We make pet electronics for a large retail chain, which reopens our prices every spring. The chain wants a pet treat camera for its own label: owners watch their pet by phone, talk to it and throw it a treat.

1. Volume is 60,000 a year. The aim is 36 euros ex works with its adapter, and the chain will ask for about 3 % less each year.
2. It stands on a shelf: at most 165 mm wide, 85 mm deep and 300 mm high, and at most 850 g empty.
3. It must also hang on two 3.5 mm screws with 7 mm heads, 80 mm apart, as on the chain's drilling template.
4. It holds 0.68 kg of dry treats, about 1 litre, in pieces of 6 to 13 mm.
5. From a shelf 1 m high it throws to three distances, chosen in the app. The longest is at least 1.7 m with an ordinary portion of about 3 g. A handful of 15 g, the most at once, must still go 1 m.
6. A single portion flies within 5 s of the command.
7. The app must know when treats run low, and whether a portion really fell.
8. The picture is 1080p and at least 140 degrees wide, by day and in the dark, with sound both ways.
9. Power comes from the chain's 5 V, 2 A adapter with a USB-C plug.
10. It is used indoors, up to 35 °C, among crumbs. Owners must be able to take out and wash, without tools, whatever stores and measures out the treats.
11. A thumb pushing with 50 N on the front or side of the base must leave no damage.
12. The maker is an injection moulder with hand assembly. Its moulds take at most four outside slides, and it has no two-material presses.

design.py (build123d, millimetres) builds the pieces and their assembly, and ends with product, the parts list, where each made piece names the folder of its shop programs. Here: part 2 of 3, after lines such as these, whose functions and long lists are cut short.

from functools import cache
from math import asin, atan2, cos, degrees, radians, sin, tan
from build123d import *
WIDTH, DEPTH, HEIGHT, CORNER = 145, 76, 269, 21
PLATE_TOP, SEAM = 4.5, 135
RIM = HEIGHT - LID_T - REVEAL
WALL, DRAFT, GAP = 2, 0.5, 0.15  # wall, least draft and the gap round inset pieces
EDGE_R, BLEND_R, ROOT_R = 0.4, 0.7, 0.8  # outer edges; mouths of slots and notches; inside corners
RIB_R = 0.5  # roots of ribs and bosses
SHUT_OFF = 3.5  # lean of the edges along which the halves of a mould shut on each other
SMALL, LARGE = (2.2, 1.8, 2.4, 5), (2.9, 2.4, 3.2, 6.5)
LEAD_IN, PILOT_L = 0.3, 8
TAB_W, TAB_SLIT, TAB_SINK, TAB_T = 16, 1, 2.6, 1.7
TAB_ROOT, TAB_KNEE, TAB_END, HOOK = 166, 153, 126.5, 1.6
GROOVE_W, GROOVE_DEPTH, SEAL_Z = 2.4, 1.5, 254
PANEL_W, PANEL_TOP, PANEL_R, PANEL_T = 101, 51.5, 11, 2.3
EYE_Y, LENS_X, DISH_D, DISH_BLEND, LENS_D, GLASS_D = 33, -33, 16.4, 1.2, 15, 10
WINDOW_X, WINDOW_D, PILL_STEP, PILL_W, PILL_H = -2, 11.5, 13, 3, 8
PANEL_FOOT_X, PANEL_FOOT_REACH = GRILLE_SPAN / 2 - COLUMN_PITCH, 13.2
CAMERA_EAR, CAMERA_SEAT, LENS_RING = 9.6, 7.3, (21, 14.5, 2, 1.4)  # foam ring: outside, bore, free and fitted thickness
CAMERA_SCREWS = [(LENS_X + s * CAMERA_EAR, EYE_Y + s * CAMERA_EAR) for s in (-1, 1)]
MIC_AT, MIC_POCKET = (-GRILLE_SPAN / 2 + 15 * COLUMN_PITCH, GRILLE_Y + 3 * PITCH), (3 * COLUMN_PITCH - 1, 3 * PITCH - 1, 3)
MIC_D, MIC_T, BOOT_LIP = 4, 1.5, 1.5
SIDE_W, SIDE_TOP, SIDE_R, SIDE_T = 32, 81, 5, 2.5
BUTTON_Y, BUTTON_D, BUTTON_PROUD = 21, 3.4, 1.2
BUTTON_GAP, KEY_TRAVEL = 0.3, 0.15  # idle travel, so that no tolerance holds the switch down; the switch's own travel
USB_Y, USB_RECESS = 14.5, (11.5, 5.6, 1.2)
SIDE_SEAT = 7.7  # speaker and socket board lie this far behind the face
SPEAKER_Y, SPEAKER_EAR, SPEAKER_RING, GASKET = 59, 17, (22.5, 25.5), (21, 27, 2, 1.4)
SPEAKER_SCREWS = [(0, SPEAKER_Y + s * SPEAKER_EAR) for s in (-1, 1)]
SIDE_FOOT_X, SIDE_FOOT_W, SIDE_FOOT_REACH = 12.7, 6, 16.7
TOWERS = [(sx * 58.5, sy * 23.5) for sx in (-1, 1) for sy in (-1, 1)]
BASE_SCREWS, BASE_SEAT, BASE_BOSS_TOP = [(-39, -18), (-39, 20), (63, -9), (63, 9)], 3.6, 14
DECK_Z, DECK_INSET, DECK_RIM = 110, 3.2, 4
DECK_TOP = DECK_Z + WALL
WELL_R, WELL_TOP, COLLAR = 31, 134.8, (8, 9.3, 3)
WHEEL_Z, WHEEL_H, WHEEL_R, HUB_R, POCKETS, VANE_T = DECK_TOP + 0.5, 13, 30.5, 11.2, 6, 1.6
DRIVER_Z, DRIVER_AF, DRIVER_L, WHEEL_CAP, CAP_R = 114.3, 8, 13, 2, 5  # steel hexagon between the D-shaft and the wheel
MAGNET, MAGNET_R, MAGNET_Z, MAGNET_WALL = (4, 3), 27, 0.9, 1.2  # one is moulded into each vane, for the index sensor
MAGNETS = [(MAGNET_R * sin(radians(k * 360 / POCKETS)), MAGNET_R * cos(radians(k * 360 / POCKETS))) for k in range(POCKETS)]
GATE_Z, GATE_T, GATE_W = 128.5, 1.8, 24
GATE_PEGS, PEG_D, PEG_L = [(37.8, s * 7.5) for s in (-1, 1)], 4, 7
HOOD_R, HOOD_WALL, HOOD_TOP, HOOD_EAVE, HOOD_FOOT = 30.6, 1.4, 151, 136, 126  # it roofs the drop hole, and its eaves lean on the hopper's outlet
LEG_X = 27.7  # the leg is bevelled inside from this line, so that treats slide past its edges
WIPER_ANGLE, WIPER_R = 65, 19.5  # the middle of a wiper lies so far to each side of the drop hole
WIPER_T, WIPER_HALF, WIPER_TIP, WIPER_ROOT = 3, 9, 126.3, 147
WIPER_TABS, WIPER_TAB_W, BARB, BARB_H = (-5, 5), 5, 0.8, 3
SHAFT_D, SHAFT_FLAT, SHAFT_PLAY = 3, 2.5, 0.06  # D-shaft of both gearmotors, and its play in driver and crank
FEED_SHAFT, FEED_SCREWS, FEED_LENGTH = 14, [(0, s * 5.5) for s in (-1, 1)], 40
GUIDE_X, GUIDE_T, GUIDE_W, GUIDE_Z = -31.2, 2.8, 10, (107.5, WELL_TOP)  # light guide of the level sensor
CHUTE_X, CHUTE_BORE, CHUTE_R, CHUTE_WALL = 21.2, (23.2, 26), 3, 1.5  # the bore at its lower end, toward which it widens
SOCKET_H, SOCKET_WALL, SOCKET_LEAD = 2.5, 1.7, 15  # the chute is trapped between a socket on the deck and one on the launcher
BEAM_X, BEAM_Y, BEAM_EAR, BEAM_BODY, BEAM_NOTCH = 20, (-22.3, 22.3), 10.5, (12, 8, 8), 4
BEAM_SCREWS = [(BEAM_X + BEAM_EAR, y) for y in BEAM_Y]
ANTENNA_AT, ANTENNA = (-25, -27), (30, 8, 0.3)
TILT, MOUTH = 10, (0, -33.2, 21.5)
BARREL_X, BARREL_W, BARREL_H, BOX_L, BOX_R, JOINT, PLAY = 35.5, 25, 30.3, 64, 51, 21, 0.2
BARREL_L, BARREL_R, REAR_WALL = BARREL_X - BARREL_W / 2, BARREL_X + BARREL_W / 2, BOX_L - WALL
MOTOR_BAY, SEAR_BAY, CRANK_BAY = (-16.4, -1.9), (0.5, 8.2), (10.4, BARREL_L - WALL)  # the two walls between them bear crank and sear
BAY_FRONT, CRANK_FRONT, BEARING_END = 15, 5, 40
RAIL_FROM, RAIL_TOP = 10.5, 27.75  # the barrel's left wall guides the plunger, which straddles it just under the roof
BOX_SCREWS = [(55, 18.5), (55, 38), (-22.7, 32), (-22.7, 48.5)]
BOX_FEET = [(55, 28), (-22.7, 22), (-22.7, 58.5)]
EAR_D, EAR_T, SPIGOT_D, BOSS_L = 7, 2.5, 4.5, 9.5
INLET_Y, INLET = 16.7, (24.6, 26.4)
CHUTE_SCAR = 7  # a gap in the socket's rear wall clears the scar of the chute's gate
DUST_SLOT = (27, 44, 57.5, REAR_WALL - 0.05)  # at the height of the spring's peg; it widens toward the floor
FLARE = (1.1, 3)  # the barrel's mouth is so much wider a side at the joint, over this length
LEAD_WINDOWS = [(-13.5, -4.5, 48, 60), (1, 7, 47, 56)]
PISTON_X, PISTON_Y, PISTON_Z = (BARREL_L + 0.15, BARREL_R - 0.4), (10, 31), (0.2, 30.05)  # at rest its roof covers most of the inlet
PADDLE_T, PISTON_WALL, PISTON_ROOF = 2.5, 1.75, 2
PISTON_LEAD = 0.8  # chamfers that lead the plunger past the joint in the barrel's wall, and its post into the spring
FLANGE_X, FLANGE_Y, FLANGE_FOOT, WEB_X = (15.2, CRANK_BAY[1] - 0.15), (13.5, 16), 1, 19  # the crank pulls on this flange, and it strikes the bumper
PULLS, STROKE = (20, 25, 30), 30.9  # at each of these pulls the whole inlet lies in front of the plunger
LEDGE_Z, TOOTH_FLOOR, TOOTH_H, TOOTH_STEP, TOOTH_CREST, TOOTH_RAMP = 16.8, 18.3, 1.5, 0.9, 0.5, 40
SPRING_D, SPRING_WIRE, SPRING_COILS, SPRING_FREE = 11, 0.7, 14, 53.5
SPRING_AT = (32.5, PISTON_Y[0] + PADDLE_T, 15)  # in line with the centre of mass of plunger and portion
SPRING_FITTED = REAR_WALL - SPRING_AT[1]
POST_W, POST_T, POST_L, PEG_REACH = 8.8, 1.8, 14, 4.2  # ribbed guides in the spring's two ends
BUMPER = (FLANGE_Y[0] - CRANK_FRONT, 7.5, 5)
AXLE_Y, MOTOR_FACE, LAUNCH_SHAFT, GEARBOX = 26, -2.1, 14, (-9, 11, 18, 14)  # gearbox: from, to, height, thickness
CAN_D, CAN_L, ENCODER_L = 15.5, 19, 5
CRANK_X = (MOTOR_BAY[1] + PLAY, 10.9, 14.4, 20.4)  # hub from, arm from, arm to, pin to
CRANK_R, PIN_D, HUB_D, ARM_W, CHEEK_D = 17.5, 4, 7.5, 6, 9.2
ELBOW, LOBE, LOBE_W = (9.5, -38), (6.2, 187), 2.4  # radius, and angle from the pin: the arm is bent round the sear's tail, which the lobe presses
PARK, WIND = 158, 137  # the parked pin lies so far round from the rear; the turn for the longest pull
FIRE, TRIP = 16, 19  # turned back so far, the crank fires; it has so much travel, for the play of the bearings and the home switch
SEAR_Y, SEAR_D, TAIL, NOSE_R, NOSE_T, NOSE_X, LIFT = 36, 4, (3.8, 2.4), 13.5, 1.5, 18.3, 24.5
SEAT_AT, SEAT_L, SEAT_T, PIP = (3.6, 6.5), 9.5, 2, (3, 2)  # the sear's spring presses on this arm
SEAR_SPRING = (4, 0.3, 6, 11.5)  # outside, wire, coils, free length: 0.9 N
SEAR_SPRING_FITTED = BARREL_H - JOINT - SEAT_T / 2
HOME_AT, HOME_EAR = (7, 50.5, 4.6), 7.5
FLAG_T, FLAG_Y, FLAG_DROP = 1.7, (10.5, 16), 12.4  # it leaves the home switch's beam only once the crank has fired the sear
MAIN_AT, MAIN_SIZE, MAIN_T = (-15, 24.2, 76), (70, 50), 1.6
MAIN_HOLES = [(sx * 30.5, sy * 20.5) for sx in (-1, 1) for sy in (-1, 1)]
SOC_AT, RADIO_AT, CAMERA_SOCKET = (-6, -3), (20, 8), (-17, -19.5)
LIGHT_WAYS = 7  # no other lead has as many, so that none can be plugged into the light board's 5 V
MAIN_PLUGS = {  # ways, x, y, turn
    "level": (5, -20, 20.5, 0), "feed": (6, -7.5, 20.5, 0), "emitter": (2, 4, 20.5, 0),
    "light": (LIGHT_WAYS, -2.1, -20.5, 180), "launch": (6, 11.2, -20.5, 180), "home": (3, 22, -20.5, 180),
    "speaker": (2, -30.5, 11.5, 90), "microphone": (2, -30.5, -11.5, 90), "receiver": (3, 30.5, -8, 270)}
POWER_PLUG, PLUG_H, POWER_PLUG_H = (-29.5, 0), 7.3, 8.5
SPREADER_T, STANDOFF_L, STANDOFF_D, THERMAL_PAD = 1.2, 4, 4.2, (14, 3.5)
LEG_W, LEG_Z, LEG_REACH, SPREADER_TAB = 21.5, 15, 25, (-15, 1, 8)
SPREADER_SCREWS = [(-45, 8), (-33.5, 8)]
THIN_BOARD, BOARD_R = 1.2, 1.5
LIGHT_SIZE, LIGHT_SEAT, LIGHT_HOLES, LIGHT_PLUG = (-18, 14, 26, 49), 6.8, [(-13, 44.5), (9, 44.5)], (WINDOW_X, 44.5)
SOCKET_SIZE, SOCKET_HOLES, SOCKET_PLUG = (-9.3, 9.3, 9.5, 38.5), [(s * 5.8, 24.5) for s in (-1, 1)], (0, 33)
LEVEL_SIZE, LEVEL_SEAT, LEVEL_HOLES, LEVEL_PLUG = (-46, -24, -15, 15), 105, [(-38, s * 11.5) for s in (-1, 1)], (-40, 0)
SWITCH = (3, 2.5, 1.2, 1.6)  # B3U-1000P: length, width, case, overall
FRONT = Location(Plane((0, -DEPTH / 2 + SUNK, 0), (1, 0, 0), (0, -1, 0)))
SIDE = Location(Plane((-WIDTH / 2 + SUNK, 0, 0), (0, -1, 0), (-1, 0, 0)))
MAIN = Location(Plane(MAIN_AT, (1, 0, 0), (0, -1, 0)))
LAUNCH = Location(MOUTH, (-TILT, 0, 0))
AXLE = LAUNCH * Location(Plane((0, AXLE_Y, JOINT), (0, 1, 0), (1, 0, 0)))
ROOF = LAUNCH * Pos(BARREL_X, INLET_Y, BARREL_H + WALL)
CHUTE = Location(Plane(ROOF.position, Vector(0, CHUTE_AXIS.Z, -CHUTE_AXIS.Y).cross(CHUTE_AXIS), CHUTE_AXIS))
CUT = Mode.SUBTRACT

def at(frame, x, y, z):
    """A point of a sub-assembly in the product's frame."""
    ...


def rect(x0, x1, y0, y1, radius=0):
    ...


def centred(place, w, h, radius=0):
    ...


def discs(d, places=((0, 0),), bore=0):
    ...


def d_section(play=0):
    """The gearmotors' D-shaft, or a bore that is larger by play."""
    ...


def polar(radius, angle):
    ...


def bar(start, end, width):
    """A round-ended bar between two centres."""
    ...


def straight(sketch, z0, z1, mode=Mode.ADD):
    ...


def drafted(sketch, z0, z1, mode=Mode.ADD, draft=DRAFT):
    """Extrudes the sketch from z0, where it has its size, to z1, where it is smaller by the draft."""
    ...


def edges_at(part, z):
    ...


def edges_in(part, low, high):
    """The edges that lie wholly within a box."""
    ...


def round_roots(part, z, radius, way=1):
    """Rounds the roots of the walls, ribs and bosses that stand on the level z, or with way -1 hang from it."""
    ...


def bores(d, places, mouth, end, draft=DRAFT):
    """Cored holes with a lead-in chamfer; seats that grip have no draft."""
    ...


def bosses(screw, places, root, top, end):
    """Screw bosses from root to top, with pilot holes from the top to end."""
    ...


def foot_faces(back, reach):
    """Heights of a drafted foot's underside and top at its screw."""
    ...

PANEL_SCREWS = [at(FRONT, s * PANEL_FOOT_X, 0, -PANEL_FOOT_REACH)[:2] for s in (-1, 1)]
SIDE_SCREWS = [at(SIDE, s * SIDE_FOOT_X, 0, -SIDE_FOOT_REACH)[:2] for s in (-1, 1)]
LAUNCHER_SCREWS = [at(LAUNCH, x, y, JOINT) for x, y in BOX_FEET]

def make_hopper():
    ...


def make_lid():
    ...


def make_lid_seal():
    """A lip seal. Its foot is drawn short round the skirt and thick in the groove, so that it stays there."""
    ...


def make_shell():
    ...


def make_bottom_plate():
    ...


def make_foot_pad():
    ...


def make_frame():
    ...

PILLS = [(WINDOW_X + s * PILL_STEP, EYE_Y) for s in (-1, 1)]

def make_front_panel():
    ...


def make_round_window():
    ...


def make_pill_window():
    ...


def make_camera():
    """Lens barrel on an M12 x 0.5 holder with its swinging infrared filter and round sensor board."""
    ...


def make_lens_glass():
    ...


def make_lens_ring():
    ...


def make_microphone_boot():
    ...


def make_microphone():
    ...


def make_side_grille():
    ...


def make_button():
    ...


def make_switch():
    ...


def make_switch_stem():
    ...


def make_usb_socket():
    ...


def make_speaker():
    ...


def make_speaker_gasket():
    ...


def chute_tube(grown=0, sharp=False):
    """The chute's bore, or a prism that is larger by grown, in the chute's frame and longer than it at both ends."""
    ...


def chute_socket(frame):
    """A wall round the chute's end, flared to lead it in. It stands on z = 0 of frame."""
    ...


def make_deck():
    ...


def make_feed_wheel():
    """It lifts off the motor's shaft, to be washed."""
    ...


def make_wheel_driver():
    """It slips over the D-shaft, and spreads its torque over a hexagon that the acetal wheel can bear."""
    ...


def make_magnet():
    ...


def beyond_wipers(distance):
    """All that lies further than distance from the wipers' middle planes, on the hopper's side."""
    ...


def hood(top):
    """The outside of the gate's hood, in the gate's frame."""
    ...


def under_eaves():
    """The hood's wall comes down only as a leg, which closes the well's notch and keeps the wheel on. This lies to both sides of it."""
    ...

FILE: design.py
def make_gate():
    """A hood over the drop hole's sector of the wheel. A wiper hangs in each of its open sides; no rigid edge faces the vanes."""
    top, foot, root = (z - GATE_Z for z in (HOOD_TOP, HOOD_FOOT, WIPER_ROOT))
    with BuildPart() as room:
        drafted(discs(2 * (HOOD_R - HOOD_WALL)), foot, top - GATE_T, draft=1)
        straight(beyond_wipers(WIPER_T / 2), root, top, CUT)  # the two cheeks of each wiper's channel
        with BuildSketch(Plane.XY.offset(root)):
            add(beyond_wipers(-WIPER_T / 2 - HOOD_WALL))
            add(beyond_wipers(-WIPER_T / 2), mode=CUT)
        extrude(amount=top - root, mode=CUT)
        fillet(room.faces().group_by(Axis.Z)[-1].sort_by(SortBy.AREA)[-1].edges(), ROOT_R)
        fillet(room.faces().group_by(Axis.Z)[-1].sort_by(SortBy.AREA)[0].edges().filter_by(GeomType.LINE), RIB_R)
    with BuildPart() as part:
        add(hood(top))
        fillet(edges_at(part, top).sort_by(SortBy.LENGTH)[-1], ROOT_R + HOOD_WALL)
        add(under_eaves(), mode=CUT)
        straight(rect(HOOD_R - 8, GATE_PEGS[0][0] + PEG_D, 0.2 - GATE_W / 2, GATE_W / 2 - 0.2, 3), 0, GATE_T)  # tongue
        for y in (-GATE_W / 8, GATE_W / 8):  # gussets, which the hopper's outlet keeps down
            drafted(rect(HOOD_R - 1, GATE_PEGS[0][0], y - 0.75, y + 0.75), GATE_T, WELL_TOP - GATE_Z)
        add(room.part, mode=CUT)
        round_roots(part, GATE_T, RIB_R)
        drafted(rect(0, LEG_X, -GATE_W, GATE_W), foot, HOOD_EAVE - GATE_Z, CUT, 2)
        for s in (-1, 1):
            for x in WIPER_TABS:
                straight(centred((WIPER_R + x, 0), WIPER_TAB_W, WIPER_T).rotate(Axis.Z, s * WIPER_ANGLE), root, top, CUT)
        drafted(discs(PEG_D, GATE_PEGS), 0, LEAD_IN - PEG_L)
        drafted(discs(PEG_D - 2 * (PEG_L - LEAD_IN) * tan(radians(DRAFT)), GATE_PEGS), LEAD_IN - PEG_L, -PEG_L, draft=45)
        drafted(discs(PEG_D - 2.2, GATE_PEGS), GATE_T, 2 - PEG_L, CUT)
    return part.part


def wiper_outline():
    """From the middle of its tip: a flap as wide as a pocket, and barbed tabs that are pulled through the hood."""
    back, top = HOOD_TOP - GATE_T - WIPER_TIP, HOOD_TOP - WIPER_TIP
    tip = [(WIPER_HALF, back), (WIPER_HALF, 0)]
    tab = [(WIPER_TAB_W / 2, back), (WIPER_TAB_W / 2, top), (WIPER_TAB_W / 2 + BARB, top), (WIPER_TAB_W / 2 - BARB, top + BARB_H)]
    tab = [(-x, y) for x, y in tab] + tab[::-1]
    return (tip + [(-x, y) for x, y in tip[::-1]] + [(middle + x, y) for middle in WIPER_TABS for x, y in tab])[::-1]


def make_wiper():
    with BuildPart() as part:
        with BuildSketch():
            Polygon(*wiper_outline(), align=None)
        extrude(amount=WIPER_T)
    return part.part


def make_level_window():
    """Light guide: its bevel turns the beam from the level board into the wheel's well."""
    height = GUIDE_Z[1] - GUIDE_Z[0]
    with BuildPart() as part:
        with BuildSketch():
            add(rect(-GUIDE_W / 2, GUIDE_W / 2, 0, height))
            add(rect(-GUIDE_W / 2 - 2, GUIDE_W / 2 + 2, 0, DECK_Z - GUIDE_Z[0]))
        extrude(amount=GUIDE_T)
        chamfer(part.edges().filter_by(Axis.X).group_by(Axis.Y)[-1].sort_by(Axis.Z)[-1], GUIDE_T - 1)
    return part.part


def chute_ends():
    """The planes of the launcher's roof and of the chute's top, just under the deck, in the chute's frame."""
    return Plane(CHUTE.inverse() * ROOF), Plane(CHUTE.inverse() * Pos(CHUTE_X, 0, DECK_Z - PLAY))


def beam_notches():
    """What the two notches for the light beam take from the chute's top."""
    with BuildPart() as part:
        for s in (-1, 1):
            beam = Vector(BEAM_X, s * (CHUTE_BORE[1] + CHUTE_WALL) / 2, DECK_Z - BEAM_BODY[2] / 2)
            x, y, z = at(CHUTE.inverse(), *beam)
            drafted(centred((x, y), BEAM_NOTCH, 8), z - BEAM_NOTCH / 2, z + BEAM_BODY[2], draft=-SHUT_OFF)
    return part.part


def make_chute():
    """A straight tube that widens toward the launcher, so that what enters it cannot wedge."""
    foot, top = chute_ends()
    with BuildPart() as part:
        add(chute_tube(CHUTE_WALL))
        add(chute_tube(), mode=CUT)
        split(bisect_by=foot, keep=Keep.TOP)
        split(bisect_by=top, keep=Keep.BOTTOM)
        add(beam_notches(), mode=CUT)
    return part.part


def make_feed_motor():
    with BuildPart() as part:
        straight(discs(16), -16, 0)
        straight(discs(6), 0, 1)
        with BuildSketch(Plane.XY.offset(-16)):
            Circle(CAN_D / 2)
            Rectangle(CAN_D, 12, mode=Mode.INTERSECT)
        extrude(amount=-CAN_L)
        straight(discs(16), -FEED_LENGTH, -FEED_LENGTH + ENCODER_L)
        straight(discs(SHAFT_D + 0.04), -5, 1, CUT)
        straight(discs(2, FEED_SCREWS), -4, 0, CUT)
    return part.part


def make_motor_shaft(length, flat_from):
    with BuildPart() as part:
        straight(discs(SHAFT_D), -5, flat_from)
        straight(d_section(), flat_from, length)
        chamfer(edges_at(part, length), LEAD_IN)
    return part.part


def make_beam_sensor(way):
    """One side of the light barrier; its lens looks along way * y."""
    w, d, h = BEAM_BODY
    with BuildPart() as part:
        straight(centred((0, 0), w, d, 1), -h, 0)
        straight(rect(0, BEAM_EAR + 3, -3, 3, 2.5), -WALL, 0)
        straight(discs(SMALL[2], [(BEAM_EAR, 0)]), -WALL, 0, CUT)
        with BuildSketch(Plane.XZ.offset(-way * d / 2)):
            with Locations((0, -h / 2)):
                Circle(1.5)
        extrude(amount=-way * 1.5)
    return part.part


def make_antenna():
    with BuildPart() as part:
        straight(centred((0, 0), *ANTENNA[:2], 1), -ANTENNA[2], 0)
    return part.part


# ---- Launcher

def launcher_box(z):
    """The outside of a housing half, from the joint to z."""
    with BuildSketch() as plan:
        for left, front in ((CRANK_BAY[1], 0), (SEAR_BAY[1], CRANK_FRONT - WALL), (MOTOR_BAY[0] - WALL, BAY_FRONT - WALL)):
            add(rect(left, BOX_R, front, BOX_L))
        fillet(plan.vertices().filter_by(lambda corner: corner.Y > 0), ROOT_R + WALL)
    with BuildPart() as part:
        drafted(plan.sketch, JOINT, z)
    return part.part


def launcher_room(z, radius, *bays):
    """Bays that reach back to the rear wall, from the joint to z, with round corners."""
    with BuildSketch() as plan:
        for bay in bays:
            add(rect(*bay, REAR_WALL))
    with BuildPart() as part:
        drafted(plan.sketch, JOINT, z)
        fillet(part.edges() - edges_at(part, JOINT), radius)
    return part.part


def mouth_flare(z):
    """It opens the barrel's mouth toward the joint, so that the mouth's edges lean."""
    wider, length = FLARE
    with BuildPart() as part:
        drafted(rect(BARREL_L - wider, BARREL_R + wider, -2 * length, length, length - 0.5), JOINT, z, draft=SHUT_OFF)
    return part.part


def half_bearings():
    with BuildSketch(Plane.YZ.offset(MOTOR_BAY[1] - 0.3)) as bearings:
        add(discs(HUB_D + PLAY, [(AXLE_Y, JOINT)]))
        add(discs(SEAR_D + PLAY, [(SEAR_Y, JOINT)]))
    extrude(bearings.sketch, CRANK_BAY[0] - MOTOR_BAY[1] + 0.6, mode=CUT)


BARREL = (BARREL_L, BARREL_R, -FLARE[1])
DRIVE_BAYS = [(*SEAR_BAY, BAY_FRONT), (*CRANK_BAY, CRANK_FRONT), (SEAR_BAY[0], CRANK_BAY[1], BEARING_END)]


def web(x, y, width):
    """What ties a boss at (x, y) to the side wall of the housing."""
    return rect(BOX_R - 0.7 if x > 0 else MOTOR_BAY[0] - WALL / 2, x, y - width / 2, y + width / 2)


def ear(x, y):
    with BuildSketch() as sketch:
        add(discs(EAR_D, [(x, y)]))
        add(web(x, y, EAR_D))
    return sketch.sketch


def level_foot(x, y):
    """An ear of the tilted tray whose faces lie level in the product. Above the joint it clears the cover."""
    with BuildPart() as part:
        straight(ear(x, y), JOINT - EAR_T, JOINT + EAR_T)
        for s, keep in ((1, Keep.BOTTOM), (-1, Keep.TOP)):
            split(bisect_by=Plane(Pos(x, y, JOINT) * Rot(TILT, 0, 0) * Pos(0, 0, s * EAR_T / 2)), keep=keep)
        straight(rect(MOTOR_BAY[0] - WALL - PLAY, BOX_R + PLAY, 0, BOX_L), JOINT, JOINT + EAR_T, CUT)
        straight(discs(LARGE[2] + 0.4, [(x, y)]), JOINT - EAR_T, JOINT + EAR_T, CUT)
    return part.part


def dust_way():
    """The dust slot at the barrel's low end, and the room over it up to the spring's peg."""
    with BuildPart() as part:
        drafted(rect(*DUST_SLOT), SPRING_AT[2], -WALL, draft=-SHUT_OFF)
        drafted(rect(0, BOX_R, 0, DUST_SLOT[3]), SPRING_AT[2], -WALL, Mode.INTERSECT, -DRAFT)
    return part.part


def make_launcher_tray():
    with BuildPart() as part:
        add(launcher_box(-WALL))
        for bays in ([BARREL], [(*MOTOR_BAY, BAY_FRONT)], DRIVE_BAYS):
            add(launcher_room(0, ROOT_R, *bays), mode=CUT)
        add(mouth_flare(0), mode=CUT)
        half_bearings()
        drafted(rect(CRANK_BAY[1], BARREL_L, RAIL_FROM, REAR_WALL - PLAY), JOINT, RAIL_TOP)
        fillet(edges_at(part, RAIL_TOP).filter_by(Axis.Y), RIB_R)
        add(dust_way(), mode=CUT)
        x, _, z = SPRING_AT  # peg for the spring
        straight(centred((x, REAR_WALL - PEG_REACH / 2 + 0.75), POST_W, PEG_REACH + 1.5, 1.2), z - POST_T / 2, z + POST_T / 2)
        for s in (-1, 1):
            drafted(rect(x - POST_T / 2, x + POST_T / 2, REAR_WALL - PEG_REACH + 0.5, REAR_WALL + 1), z, z + s * POST_W / 2)
        for y in (AXLE_Y + GEARBOX[0] + 2, AXLE_Y + GEARBOX[1] - 2):  # bed of the gearbox
            drafted(rect(MOTOR_BAY[0] - 1, MOTOR_BAY[1] + 1, y - 0.8, y + 0.8), 0, JOINT - GEARBOX[2] / 2 - 0.05)
        y = SEAR_Y + SEAT_AT[1]  # the post that the sear rests on
        drafted(rect(SEAR_BAY[0] - 1, SEAT_AT[0] + 1, y - 0.9, y + 0.9), 0, JOINT - SEAT_T / 2)
        x, y, z = HOME_AT
        bosses(SMALL, [(x, y + HOME_EAR)], 0, z, -WALL)
        drafted(centred((x, y), 7, 1.5), 0, z)
        drafted(centred((x, y - 3.9), 9, 1.5), 0, z + 2.5)  # fence that keeps the home switch square
        for x, y in BOX_SCREWS:
            drafted(discs(EAR_D, [(x, y)]), JOINT, JOINT - BOSS_L)
            drafted(web(x, y, 2.5), JOINT, JOINT - BOSS_L)
        straight(discs(SPIGOT_D, BOX_SCREWS), JOINT, JOINT + 1)
        bores(LARGE[1], BOX_SCREWS, JOINT + 1, JOINT - PILOT_L)
        for x, y in BOX_FEET:
            add(level_foot(x, y))
    return part.part


def make_launcher_cover():
    roof = BARREL_H + WALL
    with BuildPart() as part:
        add(launcher_box(roof))
        add(launcher_room(BARREL_H, ROOT_R, BARREL, *DRIVE_BAYS, (CRANK_BAY[0], BARREL_R, RAIL_FROM - PLAY)), mode=CUT)  # the tray's rail parts them
        add(launcher_room(BARREL_H, RIB_R, (*MOTOR_BAY, BAY_FRONT)), mode=CUT)  # the gearbox fills its corners
        add(mouth_flare(BARREL_H), mode=CUT)
        half_bearings()
        y, z = polar(NOSE_R, LIFT + degrees(asin(SEAR_D / 2 / NOSE_R)))  # the lifted sear's stop
        drafted(centred((sum(CRANK_X[1:3]) / 2, SEAR_Y + y), 2, 5), BARREL_H, JOINT + z)
        drafted(discs(PIP[0], [(SEAT_AT[0], SEAR_Y + SEAT_AT[1])]), BARREL_H, BARREL_H - PIP[1], draft=10)
        add(chute_socket(ROOF).moved(LAUNCH.inverse()) & launcher_box(roof + SOCKET_H))
        straight(centred((BARREL_X, INLET_Y + INLET[1] / 2), CHUTE_SCAR, 3 * SOCKET_H), roof, roof + SOCKET_H, CUT)
        straight(centred((BARREL_X, INLET_Y), *INLET, CHUTE_R), BARREL_H - ROOT_R, roof, CUT)
        for window in LEAD_WINDOWS:
            straight(rect(*window, 2), BARREL_H - ROOT_R, roof, CUT)
        for x, y in BOX_SCREWS:
            straight(ear(x, y), JOINT, JOINT + EAR_T)
        straight(discs(SPIGOT_D + 0.2, BOX_SCREWS), JOINT, JOINT + 1.1, CUT)
        straight(discs(LARGE[2], BOX_SCREWS), JOINT, JOINT + EAR_T, CUT)
    return part.part


def outrigger_block():
    with BuildPart() as part:
        drafted(rect(*FLANGE_X, FLANGE_Y[0], PISTON_Y[1]), PISTON_Z[1], FLANGE_FOOT)
    return part.part


def plug_flanks():
    """The open side of the lane over the teeth. It bevels the lane's two upright edges more and more toward the roof, so that they lean."""
    (x0, y0), (x1, y1) = (FLANGE_X[0], FLANGE_Y[1]), (WEB_X - 0.1, PISTON_Y[1])
    with BuildSketch() as plan:
        Polygon((x0 - 1, y0 - 1), (x0 + 2, y0 + 2), (x0 + 2, y1 - x1 + x0 + 2), (x1 + 1, y1 + 1), (x0 - 1, y1 + 1), align=None)
    with BuildPart() as part:
        drafted(plan.sketch, TOOTH_FLOOR, PISTON_Z[1], draft=-SHUT_OFF)
    return part.part


def make_plunger():
    """A box that fills the barrel and, beyond the rail, an outrigger with the crank's flange and the sear's teeth."""
    (left, right), (front, rear), (bottom, top) = PISTON_X, PISTON_Y, PISTON_Z
    x, seat, z = SPRING_AT
    with BuildPart() as outrigger:
        add(outrigger_block())
        lane = rect(0, WEB_X, FLANGE_Y[1], BOX_L, RIB_R)
        drafted(lane, TOOTH_FLOOR, top, CUT, -DRAFT)
        add(plug_flanks(), mode=CUT)
        drafted(lane, LEDGE_Z, 0, CUT, -DRAFT)
        with BuildSketch(Plane.YZ):
            for k, pull in enumerate(PULLS):
                face, floor = SEAR_Y + NOSE_R - pull, TOOTH_FLOOR + k * TOOTH_STEP
                crest = floor + TOOTH_H
                foot = face + TOOTH_CREST + (crest - LEDGE_Z) / tan(radians(TOOTH_RAMP))
                Polygon((face, LEDGE_Z), (foot, LEDGE_Z), (face + TOOTH_CREST, crest), (face, crest), align=None)
                add(rect(FLANGE_Y[0], face, LEDGE_Z, floor))
        extrude(amount=FLANGE_X[1])
        add(outrigger_block(), mode=Mode.INTERSECT)
        with BuildSketch(Plane.YZ):  # under the teeth, the web is a gusset
            Polygon((FLANGE_Y[1] + 1, 0), (rear, 0), (rear, LEDGE_Z - 1), align=None)
        extrude(amount=left, mode=CUT)
    with BuildPart() as post:
        for size in ((POST_W, POST_T), (POST_T, POST_W)):
            drafted(centred((0, 0), *size), 0, POST_L, draft=1)
        chamfer(edges_at(post, POST_L).filter_by(lambda edge: edge.length < POST_T), PISTON_LEAD)
    with BuildPart() as room:  # its inside, along z from the spring's seat, round the spring's post
        drafted(rect(left + PISTON_WALL - x, right - PISTON_WALL - x, z - top + PISTON_ROOF, z + 1), rear - seat, 0)
        fillet(room.edges() - edges_at(room, rear - seat), ROOT_R)
        add(post.part, mode=CUT)
    with BuildPart() as part:
        with BuildSketch() as plan:
            add(rect(left, right, front, rear))
            chamfer(plan.vertices().group_by(Axis.Y)[0], PISTON_LEAD)
        drafted(plan.sketch, top, bottom)
        add(outrigger.part)
        drafted(rect(FLANGE_X[1] - 1, left + 1, FLANGE_Y[0], rear), top, top - PISTON_ROOF)  # its roof runs on over the rail
        fillet(edges_at(part, top - PISTON_ROOF).filter_by(lambda edge: edge.length > 2 * WALL), RIB_R)
        behind = edges_in(part, (WEB_X + 1, rear - 0.5, bottom), (right, rear, top)) + edges_at(part, top).sort_by(Axis.Y)[-1:]
        along = edges_at(part, bottom).filter_by(Axis.Y) + edges_at(part, top).sort_by(Axis.X)[-1:]
        fillet(behind + along, ROOT_R)  # these edges run in the housing's round corners
        add(room.part.moved(Pos(x, seat, z) * Rot(-90, 0, 0)), mode=CUT)
    return part.part


def make_spring():
    with BuildPart() as part:
        straight(discs(SPRING_D, bore=SPRING_D - 2 * SPRING_WIRE), 0, SPRING_FITTED)
    return part.part


def make_bumper():
    with BuildPart() as part:
        straight(centred((0, 0), *BUMPER[:2], ROOT_R), 0, BUMPER[2])
    return part.part


def crank_arm():
    """The crank's outline, with its pin along +x."""
    with BuildSketch() as sketch:
        with BuildLine():
            Polyline((0, 0), polar(*ELBOW), (CRANK_R, 0))
            offset(amount=ARM_W / 2)
        make_face()
        Circle(CHEEK_D / 2)
        add(bar((0, 0), polar(*LOBE), LOBE_W))
        on_cheek = sketch.vertices().filter_by(lambda corner: Vector(corner).length < CHEEK_D / 2 + 0.01)
        fillet([*on_cheek, sketch.vertices().sort_by_distance((ELBOW[0], 0, 0))[0]], ROOT_R)
    return sketch.sketch


def make_crank():
    """Its hub runs in two bearings of the housing, so that the motor's shaft carries torque alone."""
    hub_end, arm_from, arm_to, pin_end = (x - CRANK_X[1] for x in CRANK_X)
    with BuildPart() as part:
        straight(crank_arm(), arm_from, arm_to)
        straight(discs(HUB_D), hub_end, arm_from)
        straight(discs(PIN_D, [(CRANK_R, 0)]), arm_to, pin_end)
        straight(d_section(SHAFT_PLAY), hub_end, arm_to, CUT)
    return part.part

def make_sear():
    """About its pivot, with the launcher's x. Its nose is an arc round the pivot, so the plunger's load neither lifts nor locks it."""
    reach, tail_d = TAIL
    tip, half = TOOTH_FLOOR - JOINT, SEAR_D / 2
    with BuildPart() as part:
        with BuildSketch(Plane.YZ.offset(CRANK_X[0])):
            Circle(half)
        extrude(amount=CRANK_X[2] - CRANK_X[0])
        with BuildSketch(Plane.YZ.offset(CRANK_X[1])):  # tail and lever
            add(discs(tail_d, [(-reach, 0)]))
            Polygon((-reach, -tail_d / 2), (0, -half), (NOSE_R, -half), (NOSE_R, half), (0, half), (-reach, tail_d / 2), align=None)
            Circle(NOSE_R, mode=Mode.INTERSECT)
        extrude(amount=CRANK_X[2] - CRANK_X[1])
        with BuildSketch(Plane.YZ.offset(CRANK_X[1])):  # nose, ramped in front; lifted, it clears the plunger's flange
            heel, land, crown = NOSE_R - NOSE_T, NOSE_R - TOOTH_CREST, half / 2
            Polygon((heel + crown * tan(radians(LIFT)), crown), (heel, 0), (heel, tip + TOOTH_H), (land, tip), (NOSE_R, tip), (NOSE_R, crown), align=None)
            Circle(NOSE_R, mode=Mode.INTERSECT)
        extrude(amount=NOSE_X - CRANK_X[1])
        left, right = SEAR_BAY[0] + 0.3, SEAR_BAY[1] - 0.3
        straight(rect(left, right, -half - 0.8, SEAT_L, 0.5), -SEAT_T / 2, SEAT_T / 2)  # the spring's arm lies between the bearings
        drafted(discs(PIP[0], [SEAT_AT]), SEAT_T / 2, SEAT_T / 2 + PIP[1], draft=10)
        flag = HOME_AT[0] - FLAG_T / 2, HOME_AT[0] + FLAG_T / 2
        straight(rect(*flag, 0, FLAG_Y[1]), -SEAT_T / 2, SEAT_T / 2)
        drafted(rect(*flag, *FLAG_Y), -SEAT_T / 2, -FLAG_DROP)
    return part.part


def make_sear_spring():
    outside, wire = SEAR_SPRING[:2]
    with BuildPart() as part:
        straight(discs(outside, bore=outside - 2 * wire), 0, SEAR_SPRING_FITTED)
    return part.part


def make_launch_motor():
    start, end, height, thick = GEARBOX
    with BuildPart() as part:
        straight(rect(start, end, -height / 2, height / 2, 1), -thick, 0)
        with BuildSketch(Plane.YZ.offset(end)):
            with Locations((0, -thick / 2)):
                Circle(CAN_D / 2)
                Rectangle(CAN_D, 12, mode=Mode.INTERSECT)
        extrude(amount=CAN_L)
        straight(rect(end + CAN_L, end + CAN_L + ENCODER_L, -7, 7), 1 - thick, -1)
        straight(discs(SHAFT_D + 0.04), -5, 0, CUT)
    return part.part


def make_home_switch():
    with BuildPart() as part:
        straight(centred((0, 0), 12, 6), 0, 10)
        straight(centred((0, 0), 3, 6), 3.5, 10, CUT)
        straight(rect(-3, 3, 0, HOME_EAR + 3, 2.5), 0, WALL)
        straight(discs(SMALL[2], [(0, HOME_EAR)]), 0, WALL, CUT)
    return part.part


# ---- Boards and their fittings

def bare_board(size, thickness, holes, d):
    with BuildPart() as part:
        straight(rect(*size, BOARD_R), 0, thickness)
        straight(discs(d, holes), 0, thickness, CUT)
    return part.part


MAIN_EDGES = (-MAIN_SIZE[0] / 2, MAIN_SIZE[0] / 2, -MAIN_SIZE[1] / 2, MAIN_SIZE[1] / 2)


def make_main_board():
    return bare_board(MAIN_EDGES, MAIN_T, MAIN_HOLES, 3.2)


def make_light_board():
    return bare_board(LIGHT_SIZE, THIN_BOARD, LIGHT_HOLES, SMALL[2])


def make_socket_board():
    return bare_board(SOCKET_SIZE, MAIN_T, SOCKET_HOLES, SMALL[2])


def make_level_board():
    return bare_board(LEVEL_SIZE, THIN_BOARD, LEVEL_HOLES, SMALL[2])


def spreader_outline(leg_end):
    x0, x1, y0, y1 = MAIN_EDGES
    with BuildSketch() as sketch:
        add(rect(x0, x1, y0, y1))
        add(rect(*SPREADER_TAB[:2], 0, y1 + SPREADER_TAB[2]))
        add(rect(x0, x0 + LEG_W, leg_end, 0))
        fillet([v for v in sketch.vertices() if v.Y > leg_end + 1], 1.5)
    return sketch.sketch


def make_heat_spreader():
    """It carries the main board; z = 0 is its back, and its foot is bent forward at a radius of one thickness."""
    t, sole, x0 = SPREADER_T, LEG_Z - MAIN_AT[2], MAIN_EDGES[0]
    with BuildPart() as part:
        straight(spreader_outline(sole + 2 * t), 0, t)
        straight(discs(STANDOFF_D, MAIN_HOLES), 0, t, CUT)
        with BuildSketch(Plane.YZ.offset(x0)):
            with Locations((sole + 2 * t, 2 * t)):
                Circle(2 * t)
                Circle(t, mode=CUT)
                Rectangle(2 * t, 2 * t, align=Align.MAX, mode=Mode.INTERSECT)
            add(rect(sole, sole + t, 2 * t, LEG_REACH))
        extrude(amount=LEG_W)
        fillet(part.edges().filter_by(Axis.Y).group_by(Axis.Z)[-1], 1.5)
        with BuildSketch(Plane.XZ.offset(-sole)):
            add(discs(LARGE[2], [(x - MAIN_AT[0], MAIN_AT[1] + STANDOFF_L - y) for x, y in SPREADER_SCREWS]))
        extrude(amount=-t, mode=CUT)
    return part.part


def make_thermal_pad():
    with BuildPart() as part:
        straight(centred((0, 0), THERMAL_PAD[0], THERMAL_PAD[0], 1), 0, THERMAL_PAD[1])
    return part.part


def make_standoff():
    with BuildPart() as part:
        straight(discs(STANDOFF_D, bore=3), 0, STANDOFF_L)
    return part.part


def make_plug(ways):
    """JST GH top-entry header with its latching plug."""
    with BuildPart() as part:
        straight(centred((0, 0), 1.25 * ways + 3.25, 4.25), 0, 4.05)
        straight(centred((0, -0.5), 1.25 * ways + 1.25, 2.6), 4.05, PLUG_H)
        straight(centred((0, 1.5), 2.6, 1.4), 4.05, PLUG_H - 0.5)
    return part.part


def make_side_plug():
    """JST GH side-entry header of the light board, with its plug toward +y."""
    half = 1.25 * (LIGHT_WAYS + 1) / 2
    with BuildPart() as part:
        straight(centred((0, 0), 1.25 * LIGHT_WAYS + 3.25, 4.05), 0, 4.25)
        straight(rect(-half, half, 2, 5.1), 0.4, 3.4)
    return part.part


def make_power_plug():
    """JST PH top-entry header, 3 ways, with its plug."""
    with BuildPart() as part:
        straight(centred((0, 0), 9.95, 5), 0, 6.6)
        straight(centred((0, 0), 7.8, 4.4), 6.6, POWER_PLUG_H)
    return part.part


def make_flat_socket():
    """Upright socket for the camera's flat cable, 24 ways at 0.5."""
    with BuildPart() as part:
        straight(centred((0, 0), 15.4, 3), 0, 6)
    return part.part


def make_screw(d, length, head_d, head_h, point):
    """Pan head screw with a cross recess."""
    with BuildPart() as part:
        with BuildSketch(Plane.XZ):
            Polygon((0, -length), (0.1 * d if point > 1 else 0.38 * d, -length), (d / 2, point - length), (d / 2, 0), (head_d / 2, 0),
                    (head_d / 2, 0.5 * head_h), (0.32 * head_d, head_h), (0, head_h), align=None)
        revolve(axis=Axis.Z)
        for w, h in ((0.55 * head_d, 0.12 * head_d), (0.12 * head_d, 0.55 * head_d)):
            straight(centred((0, 0), w, h), 0.5 * head_h, head_h, CUT)
    return part.part


if __name__ == "__main__":
    small_screw, large_screw, long_screw = make_screw(2.2, 6.5, 4.2, 1.8, 1.8), make_screw(2.9, 9.5, 5.5, 2.4, 2.3), make_screw(2.9, 13, 5.5, 2.4, 2.3)
    motor_screw, board_screw = make_screw(2, 5, 4, 1.6, 0.25), make_screw(3, 5, 5.6, 2.4, 0.35)
    pill_window, standoff, power_plug, magnet, wiper = make_pill_window(), make_standoff(), make_power_plug(), make_magnet(), make_wiper()
    plug = {ways: make_plug(ways) for ways in (2, 3, 5, 6, 7)}
    OVER = Rot(180, 0, 0)  # for what is put in from behind or from below
    LIGHT, SOCKET = FRONT * Pos(0, 0, -LIGHT_SEAT - THIN_BOARD), SIDE * Pos(0, 0, -SIDE_SEAT - MAIN_T)
    LEVEL, TOP = Pos(0, 0, LEVEL_SEAT - THIN_BOARD), MAIN * Pos(0, 0, MAIN_T)
    CRANK, SEAR = AXLE * Rot(0, 0, -PARK), LAUNCH * Pos(0, SEAR_Y, JOINT)
    plugs = lambda n: [TOP * Pos(x, y) * Rot(0, 0, turn) * plug[n] for ways, x, y, turn in MAIN_PLUGS.values() if ways == n]

    assembly = Compound(children=[
        make_frame(),  # Frame-1
        make_shell(),  # Shell-1
        make_bottom_plate(),  # Bottom plate-1
        make_foot_pad(),  # Foot pad-1
        make_hopper(),  # Hopper-1
        make_lid(),  # Lid-1
        Pos(0, 0, SEAL_Z) * make_lid_seal(),  # Lid seal-1
        FRONT * make_front_panel(),  # Front panel-1
        FRONT * Pos(WINDOW_X, EYE_Y) * make_round_window(),  # Round window-1
        FRONT * Pos(*PILLS[0]) * pill_window,  # Status window-1
        FRONT * Pos(*PILLS[1]) * pill_window,  # Daylight window-1
        FRONT * Pos(LENS_X, EYE_Y) * make_camera(),  # Camera-1
        FRONT * Pos(LENS_X, EYE_Y) * make_lens_glass(),  # Lens glass-1
        FRONT * Pos(LENS_X, EYE_Y, -PANEL_T - sum(LENS_RING[2:]) / 2) * make_lens_ring(),  # Lens ring-1
        FRONT * Pos(*MIC_AT, -PANEL_T) * make_microphone_boot(),  # Microphone boot-1
        FRONT * Pos(*MIC_AT, -PANEL_T - BOOT_LIP) * make_microphone(),  # Microphone-1
        LIGHT * make_light_board(),  # Light board-1
        LIGHT * Pos(*LIGHT_PLUG) * Rot(0, 180, 0) * make_side_plug(),  # Side plug-1
        SIDE * make_side_grille(),  # Side grille-1
        SIDE * Pos(0, BUTTON_Y) * make_button(),  # Button-1
        SOCKET * make_socket_board(),  # Socket board-1
        SIDE * Pos(0, BUTTON_Y, -SIDE_SEAT) * make_switch(),  # Switch-1
        SIDE * Pos(0, BUTTON_Y, -SIDE_SEAT) * make_switch_stem(),  # Switch stem-1
        SIDE * Pos(0, USB_Y, -SIDE_SEAT) * make_usb_socket(),  # USB socket-1
        SOCKET * Pos(*SOCKET_PLUG) * OVER * power_plug,  # Power plug-1
        SIDE * Pos(0, SPEAKER_Y, -SIDE_SEAT) * make_speaker(),  # Speaker-1
        SIDE * Pos(0, SPEAKER_Y, -SIDE_SEAT) * make_speaker_gasket(),  # Speaker gasket-1
        make_deck(),  # Deck-1
        Pos(0, 0, DECK_Z) * make_feed_motor(),  # Feed motor-1
        Pos(0, 0, DECK_Z) * make_motor_shaft(FEED_SHAFT, DRIVER_Z - DECK_Z),  # Feed motor shaft-1
        Pos(0, 0, DRIVER_Z) * make_wheel_driver(),  # Wheel driver-1
        Pos(0, 0, WHEEL_Z) * make_feed_wheel(),  # Feed wheel-1
        *[Pos(x, y, WHEEL_Z + MAGNET_Z) * magnet for x, y in MAGNETS],  # Magnet
        Pos(0, 0, GATE_Z) * make_gate(),  # Gate-1
        *[Rot(0, 0, s * WIPER_ANGLE) * Pos(WIPER_R, WIPER_T / 2, WIPER_TIP) * Rot(90, 0, 0) * wiper for s in (-1, 1)],  # Wiper
        Location(Plane((GUIDE_X, 0, GUIDE_Z[0]), (0, -1, 0), (-1, 0, 0))) * make_level_window(),  # Level window-1
        LEVEL * make_level_board(),  # Level board-1
        LEVEL * Pos(*LEVEL_PLUG) * OVER * plug[5],  # Plug 5 way-1
        CHUTE * make_chute(),  # Chute-1
        Pos(BEAM_X, BEAM_Y[0], DECK_Z) * make_beam_sensor(1),  # Drop emitter-1
        Pos(BEAM_X, BEAM_Y[1], DECK_Z) * make_beam_sensor(-1),  # Drop receiver-1
        Pos(*ANTENNA_AT, DECK_Z) * make_antenna(),  # Antenna-1
        LAUNCH * make_launcher_tray(),  # Launcher tray-1
        LAUNCH * make_launcher_cover(),  # Launcher cover-1
        LAUNCH * make_plunger(),  # Plunger-1
        LAUNCH * Pos(*SPRING_AT) * Rot(-90, 0, 0) * make_spring(),  # Spring-1
        AXLE * Pos(CRANK_FRONT + BUMPER[0] / 2 - AXLE_Y, BARREL_H - BUMPER[1] / 2 - JOINT, (sum(FLANGE_X) - BUMPER[2]) / 2 - PLAY) * make_bumper(),  # Bumper-1
        AXLE * Pos(0, 0, MOTOR_FACE) * make_launch_motor(),  # Launch motor-1
        CRANK * Pos(0, 0, MOTOR_FACE) * make_motor_shaft(LAUNCH_SHAFT, CRANK_X[0] - MOTOR_FACE),  # Launch motor shaft-1
        CRANK * Pos(0, 0, CRANK_X[1]) * make_crank(),  # Crank-1
        SEAR * make_sear(),  # Sear-1
        SEAR * Pos(*SEAT_AT, SEAT_T / 2) * make_sear_spring(),  # Sear spring-1
        LAUNCH * Pos(*HOME_AT) * make_home_switch(),  # Home switch-1
        MAIN * make_main_board(),  # Main board-1
        MAIN * Pos(0, 0, -STANDOFF_L) * make_heat_spreader(),  # Heat spreader-1
        MAIN * Pos(*SOC_AT, SPREADER_T - STANDOFF_L) * make_thermal_pad(),  # Thermal pad-1
        *[MAIN * Pos(x, y, -STANDOFF_L) * standoff for x, y in MAIN_HOLES],  # Standoff
        TOP * Pos(*POWER_PLUG) * Rot(0, 0, 90) * power_plug,  # Power plug-2
        TOP * Pos(*CAMERA_SOCKET) * make_flat_socket(),  # Flat socket-1
        *plugs(2),  # Plug 2 way
        *plugs(3),  # Plug 3 way
        *plugs(5),  # Plug 5 way
        *plugs(6),  # Plug 6 way
        *plugs(7),  # Plug 7 way
        *[TOP * Pos(x, y) * board_screw for x, y in MAIN_HOLES],  # Board screw
        *[Pos(x, y, DECK_TOP) * motor_screw for x, y in FEED_SCREWS],  # Motor screw
        *[LIGHT * Pos(x, y) * OVER * small_screw for x, y in LIGHT_HOLES],  # Small screw
        *[FRONT * Pos(x, y, -CAMERA_SEAT - 1.5) * OVER * small_screw for x, y in CAMERA_SCREWS],  # Small screw
        *[SOCKET * Pos(x, y) * OVER * small_screw for x, y in SOCKET_HOLES],  # Small screw
        *[SIDE * Pos(x, y, -SIDE_SEAT - 1.5) * OVER * small_screw for x, y in SPEAKER_SCREWS],  # Small screw
        *[LEVEL * Pos(x, y) * OVER * small_screw for x, y in LEVEL_HOLES],  # Small screw
        *[Pos(x, y, DECK_Z - WALL) * OVER * small_screw for x, y in BEAM_SCREWS],  # Small screw
        LAUNCH * Pos(HOME_AT[0], HOME_AT[1] + HOME_EAR, HOME_AT[2] + WALL) * small_screw,  # Small screw
        *[Pos(x, y, foot_faces(PANEL_T, PANEL_FOOT_REACH)[1]) * small_screw for x, y in PANEL_SCREWS],  # Small screw
        *[Pos(x, y, foot_faces(SIDE_T, SIDE_FOOT_REACH)[1]) * small_screw for x, y in SIDE_SCREWS],  # Small screw
        *[LAUNCH * Pos(x, y, JOINT + EAR_T) * large_screw for x, y in BOX_SCREWS],  # Large screw
        *[Pos(x, y, z + EAR_T / 2) * large_screw for x, y, z in LAUNCHER_SCREWS],  # Large screw
        *[Pos(x, y, LEG_Z + SPREADER_T) * large_screw for x, y in SPREADER_SCREWS],  # Large screw
        *[Pos(x, y, BASE_SEAT) * OVER * large_screw for x, y in BASE_SCREWS],  # Large screw
        *[Pos(x, y, DECK_TOP + WALL) * long_screw for x, y in TOWERS],  # Long screw
    ])

    def made(name, material, finish, folder=None):
        return {name: {"folder": folder or name.lower().replace(" ", "_"), "material": material, "finish": finish}}

    def bought(name, what, finish, grams, **more):
        return {name: {"bought": what, "finish": finish, "grams": grams, **more}}

    def copies(name, first, last):
        return [f"{name}-{k}" for k in range(first, last + 1)]

    def put(names, way=None, travel=25):
        return {"put": [names] if isinstance(names, str) else names, **({"from": way, "travel": travel} if way else {})}

    def way(frame, x, y, z):
        """A direction of a sub-assembly in the product's frame."""
        return tuple(Vector(at(frame, x, y, z)) - frame.position)

    def cable(d, colour, *points):
        return {"d": d, "finish": colour + " plastic", "through": [["frame", point, heading] for point, heading in points]}

    def loom(d, pitch, colours, place, height, turn, points):
        """Cores that run side by side through points to the plug at place on the main board, in its pins' order from pin 1."""
        points = [(Vector(point), Vector(heading).normalized()) for point, heading in points + [(at(TOP, *place, height), REAR)]]
        rows = [Vector(way(MAIN, *polar(1, turn), 0))]
        for (_, heading), (_, later) in zip(points[-2::-1], points[::-1]):
            rows.insert(0, rows[0] - (heading + later) * (rows[0].dot(heading) / (1 + heading.dot(later))))
        return [cable(d, colour, *[(tuple(point + row * pitch * (k - (len(colours) - 1) / 2)), tuple(heading)) for (point, heading), row in zip(points, rows)])
                for k, colour in enumerate(colours)]

    def lead(name, *points):
        ways, x, y, turn = MAIN_PLUGS[name]
        return loom(0.9, 1.25, CORES[:ways], (x, y), PLUG_H, turn, list(points))

    UP, DOWN, LEFT, RIGHT, FORE, REAR = (0, 0, 1), (0, 0, -1), (-1, 0, 0), (1, 0, 0), (0, -1, 0), (0, 1, 0)
    BACK, ACROSS = way(LAUNCH, 0, 1, 0), way(LAUNCH, 0, 0, 1)
    FEED_MOTOR = "16 mm spur gear motor 5 V 1.5 W, 250:1, 20 rpm, 0.2 N m rated, 0.4 N m stall, with Hall encoder"
    LAUNCH_MOTOR = "self-locking worm gear motor, metal gears, 5 V 2 W, 385:1, 13 rpm, 0.25 N m rated, 0.5 N m stall, with Hall encoder"
    CAMERA, TACT = "1080p camera module 3.3 V 0.4 W with 160 degree M12 lens and infrared cut filter that swings aside", "tactile switch B3U-1000P 12 V 50 mA"
    CORES = ["red", "black", "yellow", "green", "blue", "white", "brown"]
    IVORY, BLACK, GREY = "#dccfb0 plastic", "#1b1e21 plastic", "#a9a7a0 plastic"
    small, large = (lambda a, b: copies("Small screw", a, b)), (lambda a, b: copies("Large screw", a, b))
    magnets, wipers = copies("Magnet", 1, POCKETS), copies("Wiper", 1, 2)
    main_plugs = ["Power plug-2", "Flat socket-1", "Plug 5 way-2", "Plug 7 way-1"] + copies("Plug 2 way", 1, 3) + copies("Plug 3 way", 1, 2) + copies("Plug 6 way", 1, 2)
    tab_back, tab_swing, flex_z = WIDTH / 2 - TAB_SINK - TAB_T - 1, 4.5, TAB_KNEE - 0.7  # the tab bends below its knee, where it is thin
    unlatched = {"left tab": tab_swing, "right tab": tab_swing}

    product = {
        "name": "Pet camera with treat thrower",
        "yearly": 60000,
        "pieces": {
            **made("Frame", "ABS", "dark grey plastic"),
            **made("Shell", "ABS", IVORY),
            **made("Bottom plate", "ABS", GREY),
            **made("Foot pad", "rubber EPDM", "grey rubber"),
            **made("Hopper", "copolyester", "#928b86 plastic"),
            **made("Lid", "PP", "#c3c7c8 plastic"),
            **made("Lid seal", "silicone", "light grey rubber"),  # food grade, 35 Shore A
            **made("Front panel", "PC-ABS", BLACK),
            **made("Round window", "PC", "#2b2e33 plastic"),
            **made("Status window", "PC", "#7d8489 plastic", "pill_window"),
            **made("Daylight window", "PC", "#4a4846 plastic", "pill_window"),
            **made("Lens ring", "foam", "black foam"),
            **made("Microphone boot", "silicone", "black rubber"),
            **made("Side grille", "ABS", IVORY),
            **made("Button", "ABS", BLACK),
            **made("Speaker gasket", "foam", "black foam"),
            **made("Deck", "ABS", "light grey plastic"),
            **made("Feed wheel", "acetal (POM)", "white plastic"),
            **made("Wheel driver", "sintered stainless steel", "steel"),
            **made("Gate", "ABS", "yellow plastic"),
            **made("Wiper", "silicone", "white rubber"),  # food grade, 60 Shore A
            **made("Level window", "PC", "clear"),
            **made("Chute", "ABS", "dark grey plastic"),
            **made("Launcher tray", "PC-ABS", "#0c0c0e plastic"),
            **made("Launcher cover", "PC-ABS", "#0c0c0e plastic"),
            **made("Plunger", "acetal (POM)", "#0c0c0e plastic"),
            **made("Spring", "spring steel", "steel"),
            **made("Bumper", "rubber NBR", "black rubber"),
            **made("Crank", "sintered steel", "steel"),  # not oiled
            **made("Sear", "PA6", "black plastic"),
            **made("Sear spring", "spring steel", "steel"),
            **made("Heat spreader", "aluminium 5052-H32", "aluminium"),
            **made("Thermal pad", "silicone", "blue rubber"),
            **made("Main board", "FR4", "green plastic"),
            **made("Light board", "FR4", "green plastic"),
            **made("Socket board", "FR4", "green plastic"),
            **made("Level board", "FR4", "green plastic"),
            **bought("Feed motor", FEED_MOTOR, "steel", 27,
                     threads=[{"male": False, "d": 2, "pitch": 0.4, "from": [x, y, 0], "to": [x, y, -4]} for x, y in FEED_SCREWS]),
            **bought("Feed motor shaft", FEED_MOTOR, "steel", 1),
            **bought("Launch motor", LAUNCH_MOTOR, "steel", 34),
            **bought("Launch motor shaft", LAUNCH_MOTOR, "steel", 1),
            **bought("Camera", CAMERA, "#24272a plastic", 8),
            **bought("Lens glass", CAMERA, "#070b0c plastic", 0.3),
            **bought("Microphone", "electret microphone capsule 4 x 1.5, 3 V, with lead", "aluminium", 0.2),
            **bought("Speaker", "loudspeaker 28 x 40, 8 ohm 2 W, with lead", "black plastic", 11),
            **bought("Home switch", "slotted optical switch 3.3 V, 3 mm gap, beam 8 mm above its base, with lead", "black plastic", 1),
            **bought("Drop emitter", "infrared light barrier emitter 3.3 V 10 mA, with lead", "black plastic", 1.2),
            **bought("Drop receiver", "infrared light barrier receiver 3.3 V, with lead", "black plastic", 1.2),
            **bought("Antenna", "self-adhesive 2.4 GHz film antenna 30 x 8 with U.FL lead", "black plastic", 0.5),
            **bought("Switch", TACT, "steel", 0.02),
            **bought("Switch stem", TACT, "black plastic", 0.01),
            **bought("USB socket", "USB Type-C receptacle, upright, 5 V 3 A", "steel", 0.7),
            **bought("Power plug", "JST PH connector, 3 ways, 2 A: header and plug", "white plastic", 0.5),
            **bought("Side plug", f"JST GH connector, {LIGHT_WAYS} ways, side entry, 1 A: header and plug", "white plastic", 0.35),
            **bought("Flat socket", "flat cable connector, 24 ways at 0.5, upright", "white plastic", 0.4),
            **{f"Plug {n} way": {"bought": f"JST GH connector, {n} ways, 1 A: header and plug", "finish": "white plastic", "grams": 0.05 * n} for n in plug},
            "Magnet": {"bought": f"MAGNET {MAGNET[0]}x{MAGNET[1]}"},  # magnetised after moulding
            "Standoff": {"bought": f"STANDOFF M3x{STANDOFF_L}"},
            "Board screw": {"bought": "ISO7045 M3x5"},
            "Motor screw": {"bought": "ISO7045 M2x5"},  # with a locking patch
            "Small screw": {"bought": "TAPPING 2.2x6.5"},
            "Large screw": {"bought": "TAPPING 2.9x9.5"},
            "Long screw": {"bought": "TAPPING 2.9x13"},
        },
        "bodies": {
            "frame": ["Frame-1"],
            "feed shaft": ["Feed motor shaft-1"],
            "wheel": ["Feed wheel-1", "Wheel driver-1"] + magnets,
            "crank": ["Crank-1", "Launch motor shaft-1"],
            "sear": ["Sear-1"],
            "plunger": ["Plunger-1"],
            "gate": ["Gate-1"] + wipers,
            "hopper": ["Hopper-1"],
            "lid": ["Lid-1", "Lid seal-1"],
            "button": ["Button-1"],
            "key": ["Switch stem-1"],
        },
        "joins": [
            ["Foot pad-1", "Bottom plate-1", "glue"],  # self-adhesive, as are antenna, gasket and thermal pad
            ["Lens glass-1", "Camera-1", "glue"],  # it comes fixed in the bought module's barrel
            *[[name, "Front panel-1", "glue"] for name in ("Round window-1", "Status window-1", "Daylight window-1")],
            ["Microphone boot-1", "Front panel-1", "press"],
            ["Microphone-1", "Microphone boot-1", "press"],
            ["Level window-1", "Deck-1", "glue"],
            ["Antenna-1", "Deck-1", "glue"],
            ["Bumper-1", "Launcher cover-1", "glue"],
            ["Speaker gasket-1", "Speaker-1", "glue"],
            ["Thermal pad-1", "Heat spreader-1", "glue"],
            *[["Feed wheel-1", name, "overmould"] for name in ["Wheel driver-1"] + magnets],
            *[[name, "Gate-1", "snap"] for name in wipers],
            ["Lid seal-1", "Lid-1", "press"],
            ["Crank-1", "Launch motor shaft-1", "glue"],  # retaining compound; the flat carries the torque
            *[[name, "Heat spreader-1", "press"] for name in copies("Standoff", 1, 4)],  # self-clinching
            # Each header is soldered and its plug is pushed in when the lead is laid; the two are drawn as one piece
            *[[name, "Main board-1", "solder"] for name in main_plugs],
            *[[name, "Socket board-1", "solder"] for name in ("Switch-1", "USB socket-1", "Power plug-1")],
            ["Side plug-1", "Light board-1", "solder"],
            ["Plug 5 way-1", "Level board-1", "solder"],
        ],
        "joints": [
            {"name": "feed", "type": "hinge", "on": "frame", "moves": "feed shaft", "at": [0, 0, DECK_Z], "axis": UP},
            {"name": "cock", "type": "hinge", "on": "frame", "moves": "crank", "at": at(AXLE, 0, 0, sum(SEAR_BAY) / 2), "axis": RIGHT, "range": [-TRIP, WIND]},
            {"name": "release", "type": "hinge", "on": "frame", "moves": "sear", "at": at(SEAR, sum(SEAR_BAY) / 2, 0, 0), "axis": RIGHT, "range": [0, LIFT]},
            {"name": "plunger", "type": "slide", "on": "frame", "moves": "plunger", "at": at(LAUNCH, *SPRING_AT), "axis": BACK, "range": [0, STROKE]},
            {"name": "button", "type": "slide", "on": "frame", "moves": "button", "at": at(SIDE, 0, BUTTON_Y, 0), "axis": RIGHT, "range": [0, BUTTON_GAP + KEY_TRAVEL]},
            {"name": "key", "type": "slide", "on": "frame", "moves": "key", "at": at(SIDE, 0, BUTTON_Y, SWITCH[2] - SIDE_SEAT), "axis": RIGHT, "range": [0, KEY_TRAVEL]},
            {"name": "lid", "type": "slide", "on": "hopper", "moves": "lid", "at": [0, 0, RIM], "axis": UP, "range": [0, 30], "comes_out": True},
            {"name": "hopper", "type": "slide", "on": "frame", "moves": "hopper", "at": [0, 0, SEAM], "axis": UP, "range": [0, 50], "comes_out": True, "holds_by": "hand", "after": unlatched},
            {"name": "gate", "type": "slide", "on": "frame", "moves": "gate", "at": [*GATE_PEGS[0], GATE_Z], "axis": UP, "range": [0, 16], "comes_out": True, "lifts_off": True,
             "after": {**unlatched, "hopper": 50}},
            {"name": "wheel", "type": "slide", "on": "feed shaft", "moves": "wheel", "at": [0, 0, DRIVER_Z], "axis": UP, "range": [0, 12], "comes_out": True, "lifts_off": True,
             "after": {**unlatched, "hopper": 50, "gate": 16}},
        ],
        "limbs": [{"name": name, "of": "Hopper-1", "box": [[min(s * tab_back, s * WIDTH), -TAB_W / 2 - 0.5, TAB_END - 1], [max(s * tab_back, s * WIDTH), TAB_W / 2 + 0.5, flex_z]],
                   "at": [s * (WIDTH / 2 - TAB_SINK - TAB_T / 2), 0, flex_z], "axis": [0, s, 0], "range": [0, tab_swing]} for name, s in (("left tab", -1), ("right tab", 1))],
        "stops": [
            {"joint": "release", "at": 0, "between": ["Sear-1", "Launcher tray-1"]},
            {"joint": "release", "at": LIFT, "between": ["Sear-1", "Launcher cover-1"]},
            {"joint": "plunger", "at": 0, "between": ["Plunger-1", "Bumper-1"]},
            {"joint": "plunger", "at": STROKE, "between": ["Plunger-1", "Launcher cover-1"]},
            {"joint": "button", "at": 0, "between": ["Button-1", "Side grille-1"]},
            {"joint": "button", "at": BUTTON_GAP + KEY_TRAVEL, "between": ["Button-1", "Switch stem-1"]},
            {"joint": "key", "at": KEY_TRAVEL, "between": ["Switch stem-1", "Switch-1"]},
        ],
        "followers": [
            {"joint": "key", "between": ["Switch stem-1", "Button-1"], "toward": -1},
            {"joint": "plunger", "between": ["Plunger-1", "Crank-1"], "pushed": True},
            {"joint": "release", "between": ["Sear-1", "Plunger-1", "Crank-1"], "toward": -1},
        ],
        "springs": [
            {"copy": "Spring-1", "from": ["plunger", at(LAUNCH, *SPRING_AT)], "to": ["frame", at(LAUNCH, SPRING_AT[0], REAR_WALL, SPRING_AT[2])]},
            {"copy": "Sear spring-1", "from": ["sear", at(SEAR, *SEAT_AT, SEAT_T / 2)], "to": ["frame", at(SEAR, *SEAT_AT, BARREL_H - JOINT)]},
        ],
        "drives": [
            {"joint": "feed", "by": ["Feed motor-1", "Feed motor shaft-1"], "rated": 0.2, "peak": 0.4, "speed": 120},
            {"joint": "cock", "by": ["Launch motor-1", "Launch motor shaft-1"], "rated": 0.25, "peak": 0.5, "speed": 78},
        ],
        "tools": [{"on": "Plunger-1", "at": at(LAUNCH, BARREL_X, PISTON_Y[0], SPRING_AT[2]), "payload_kg": 0.015}],
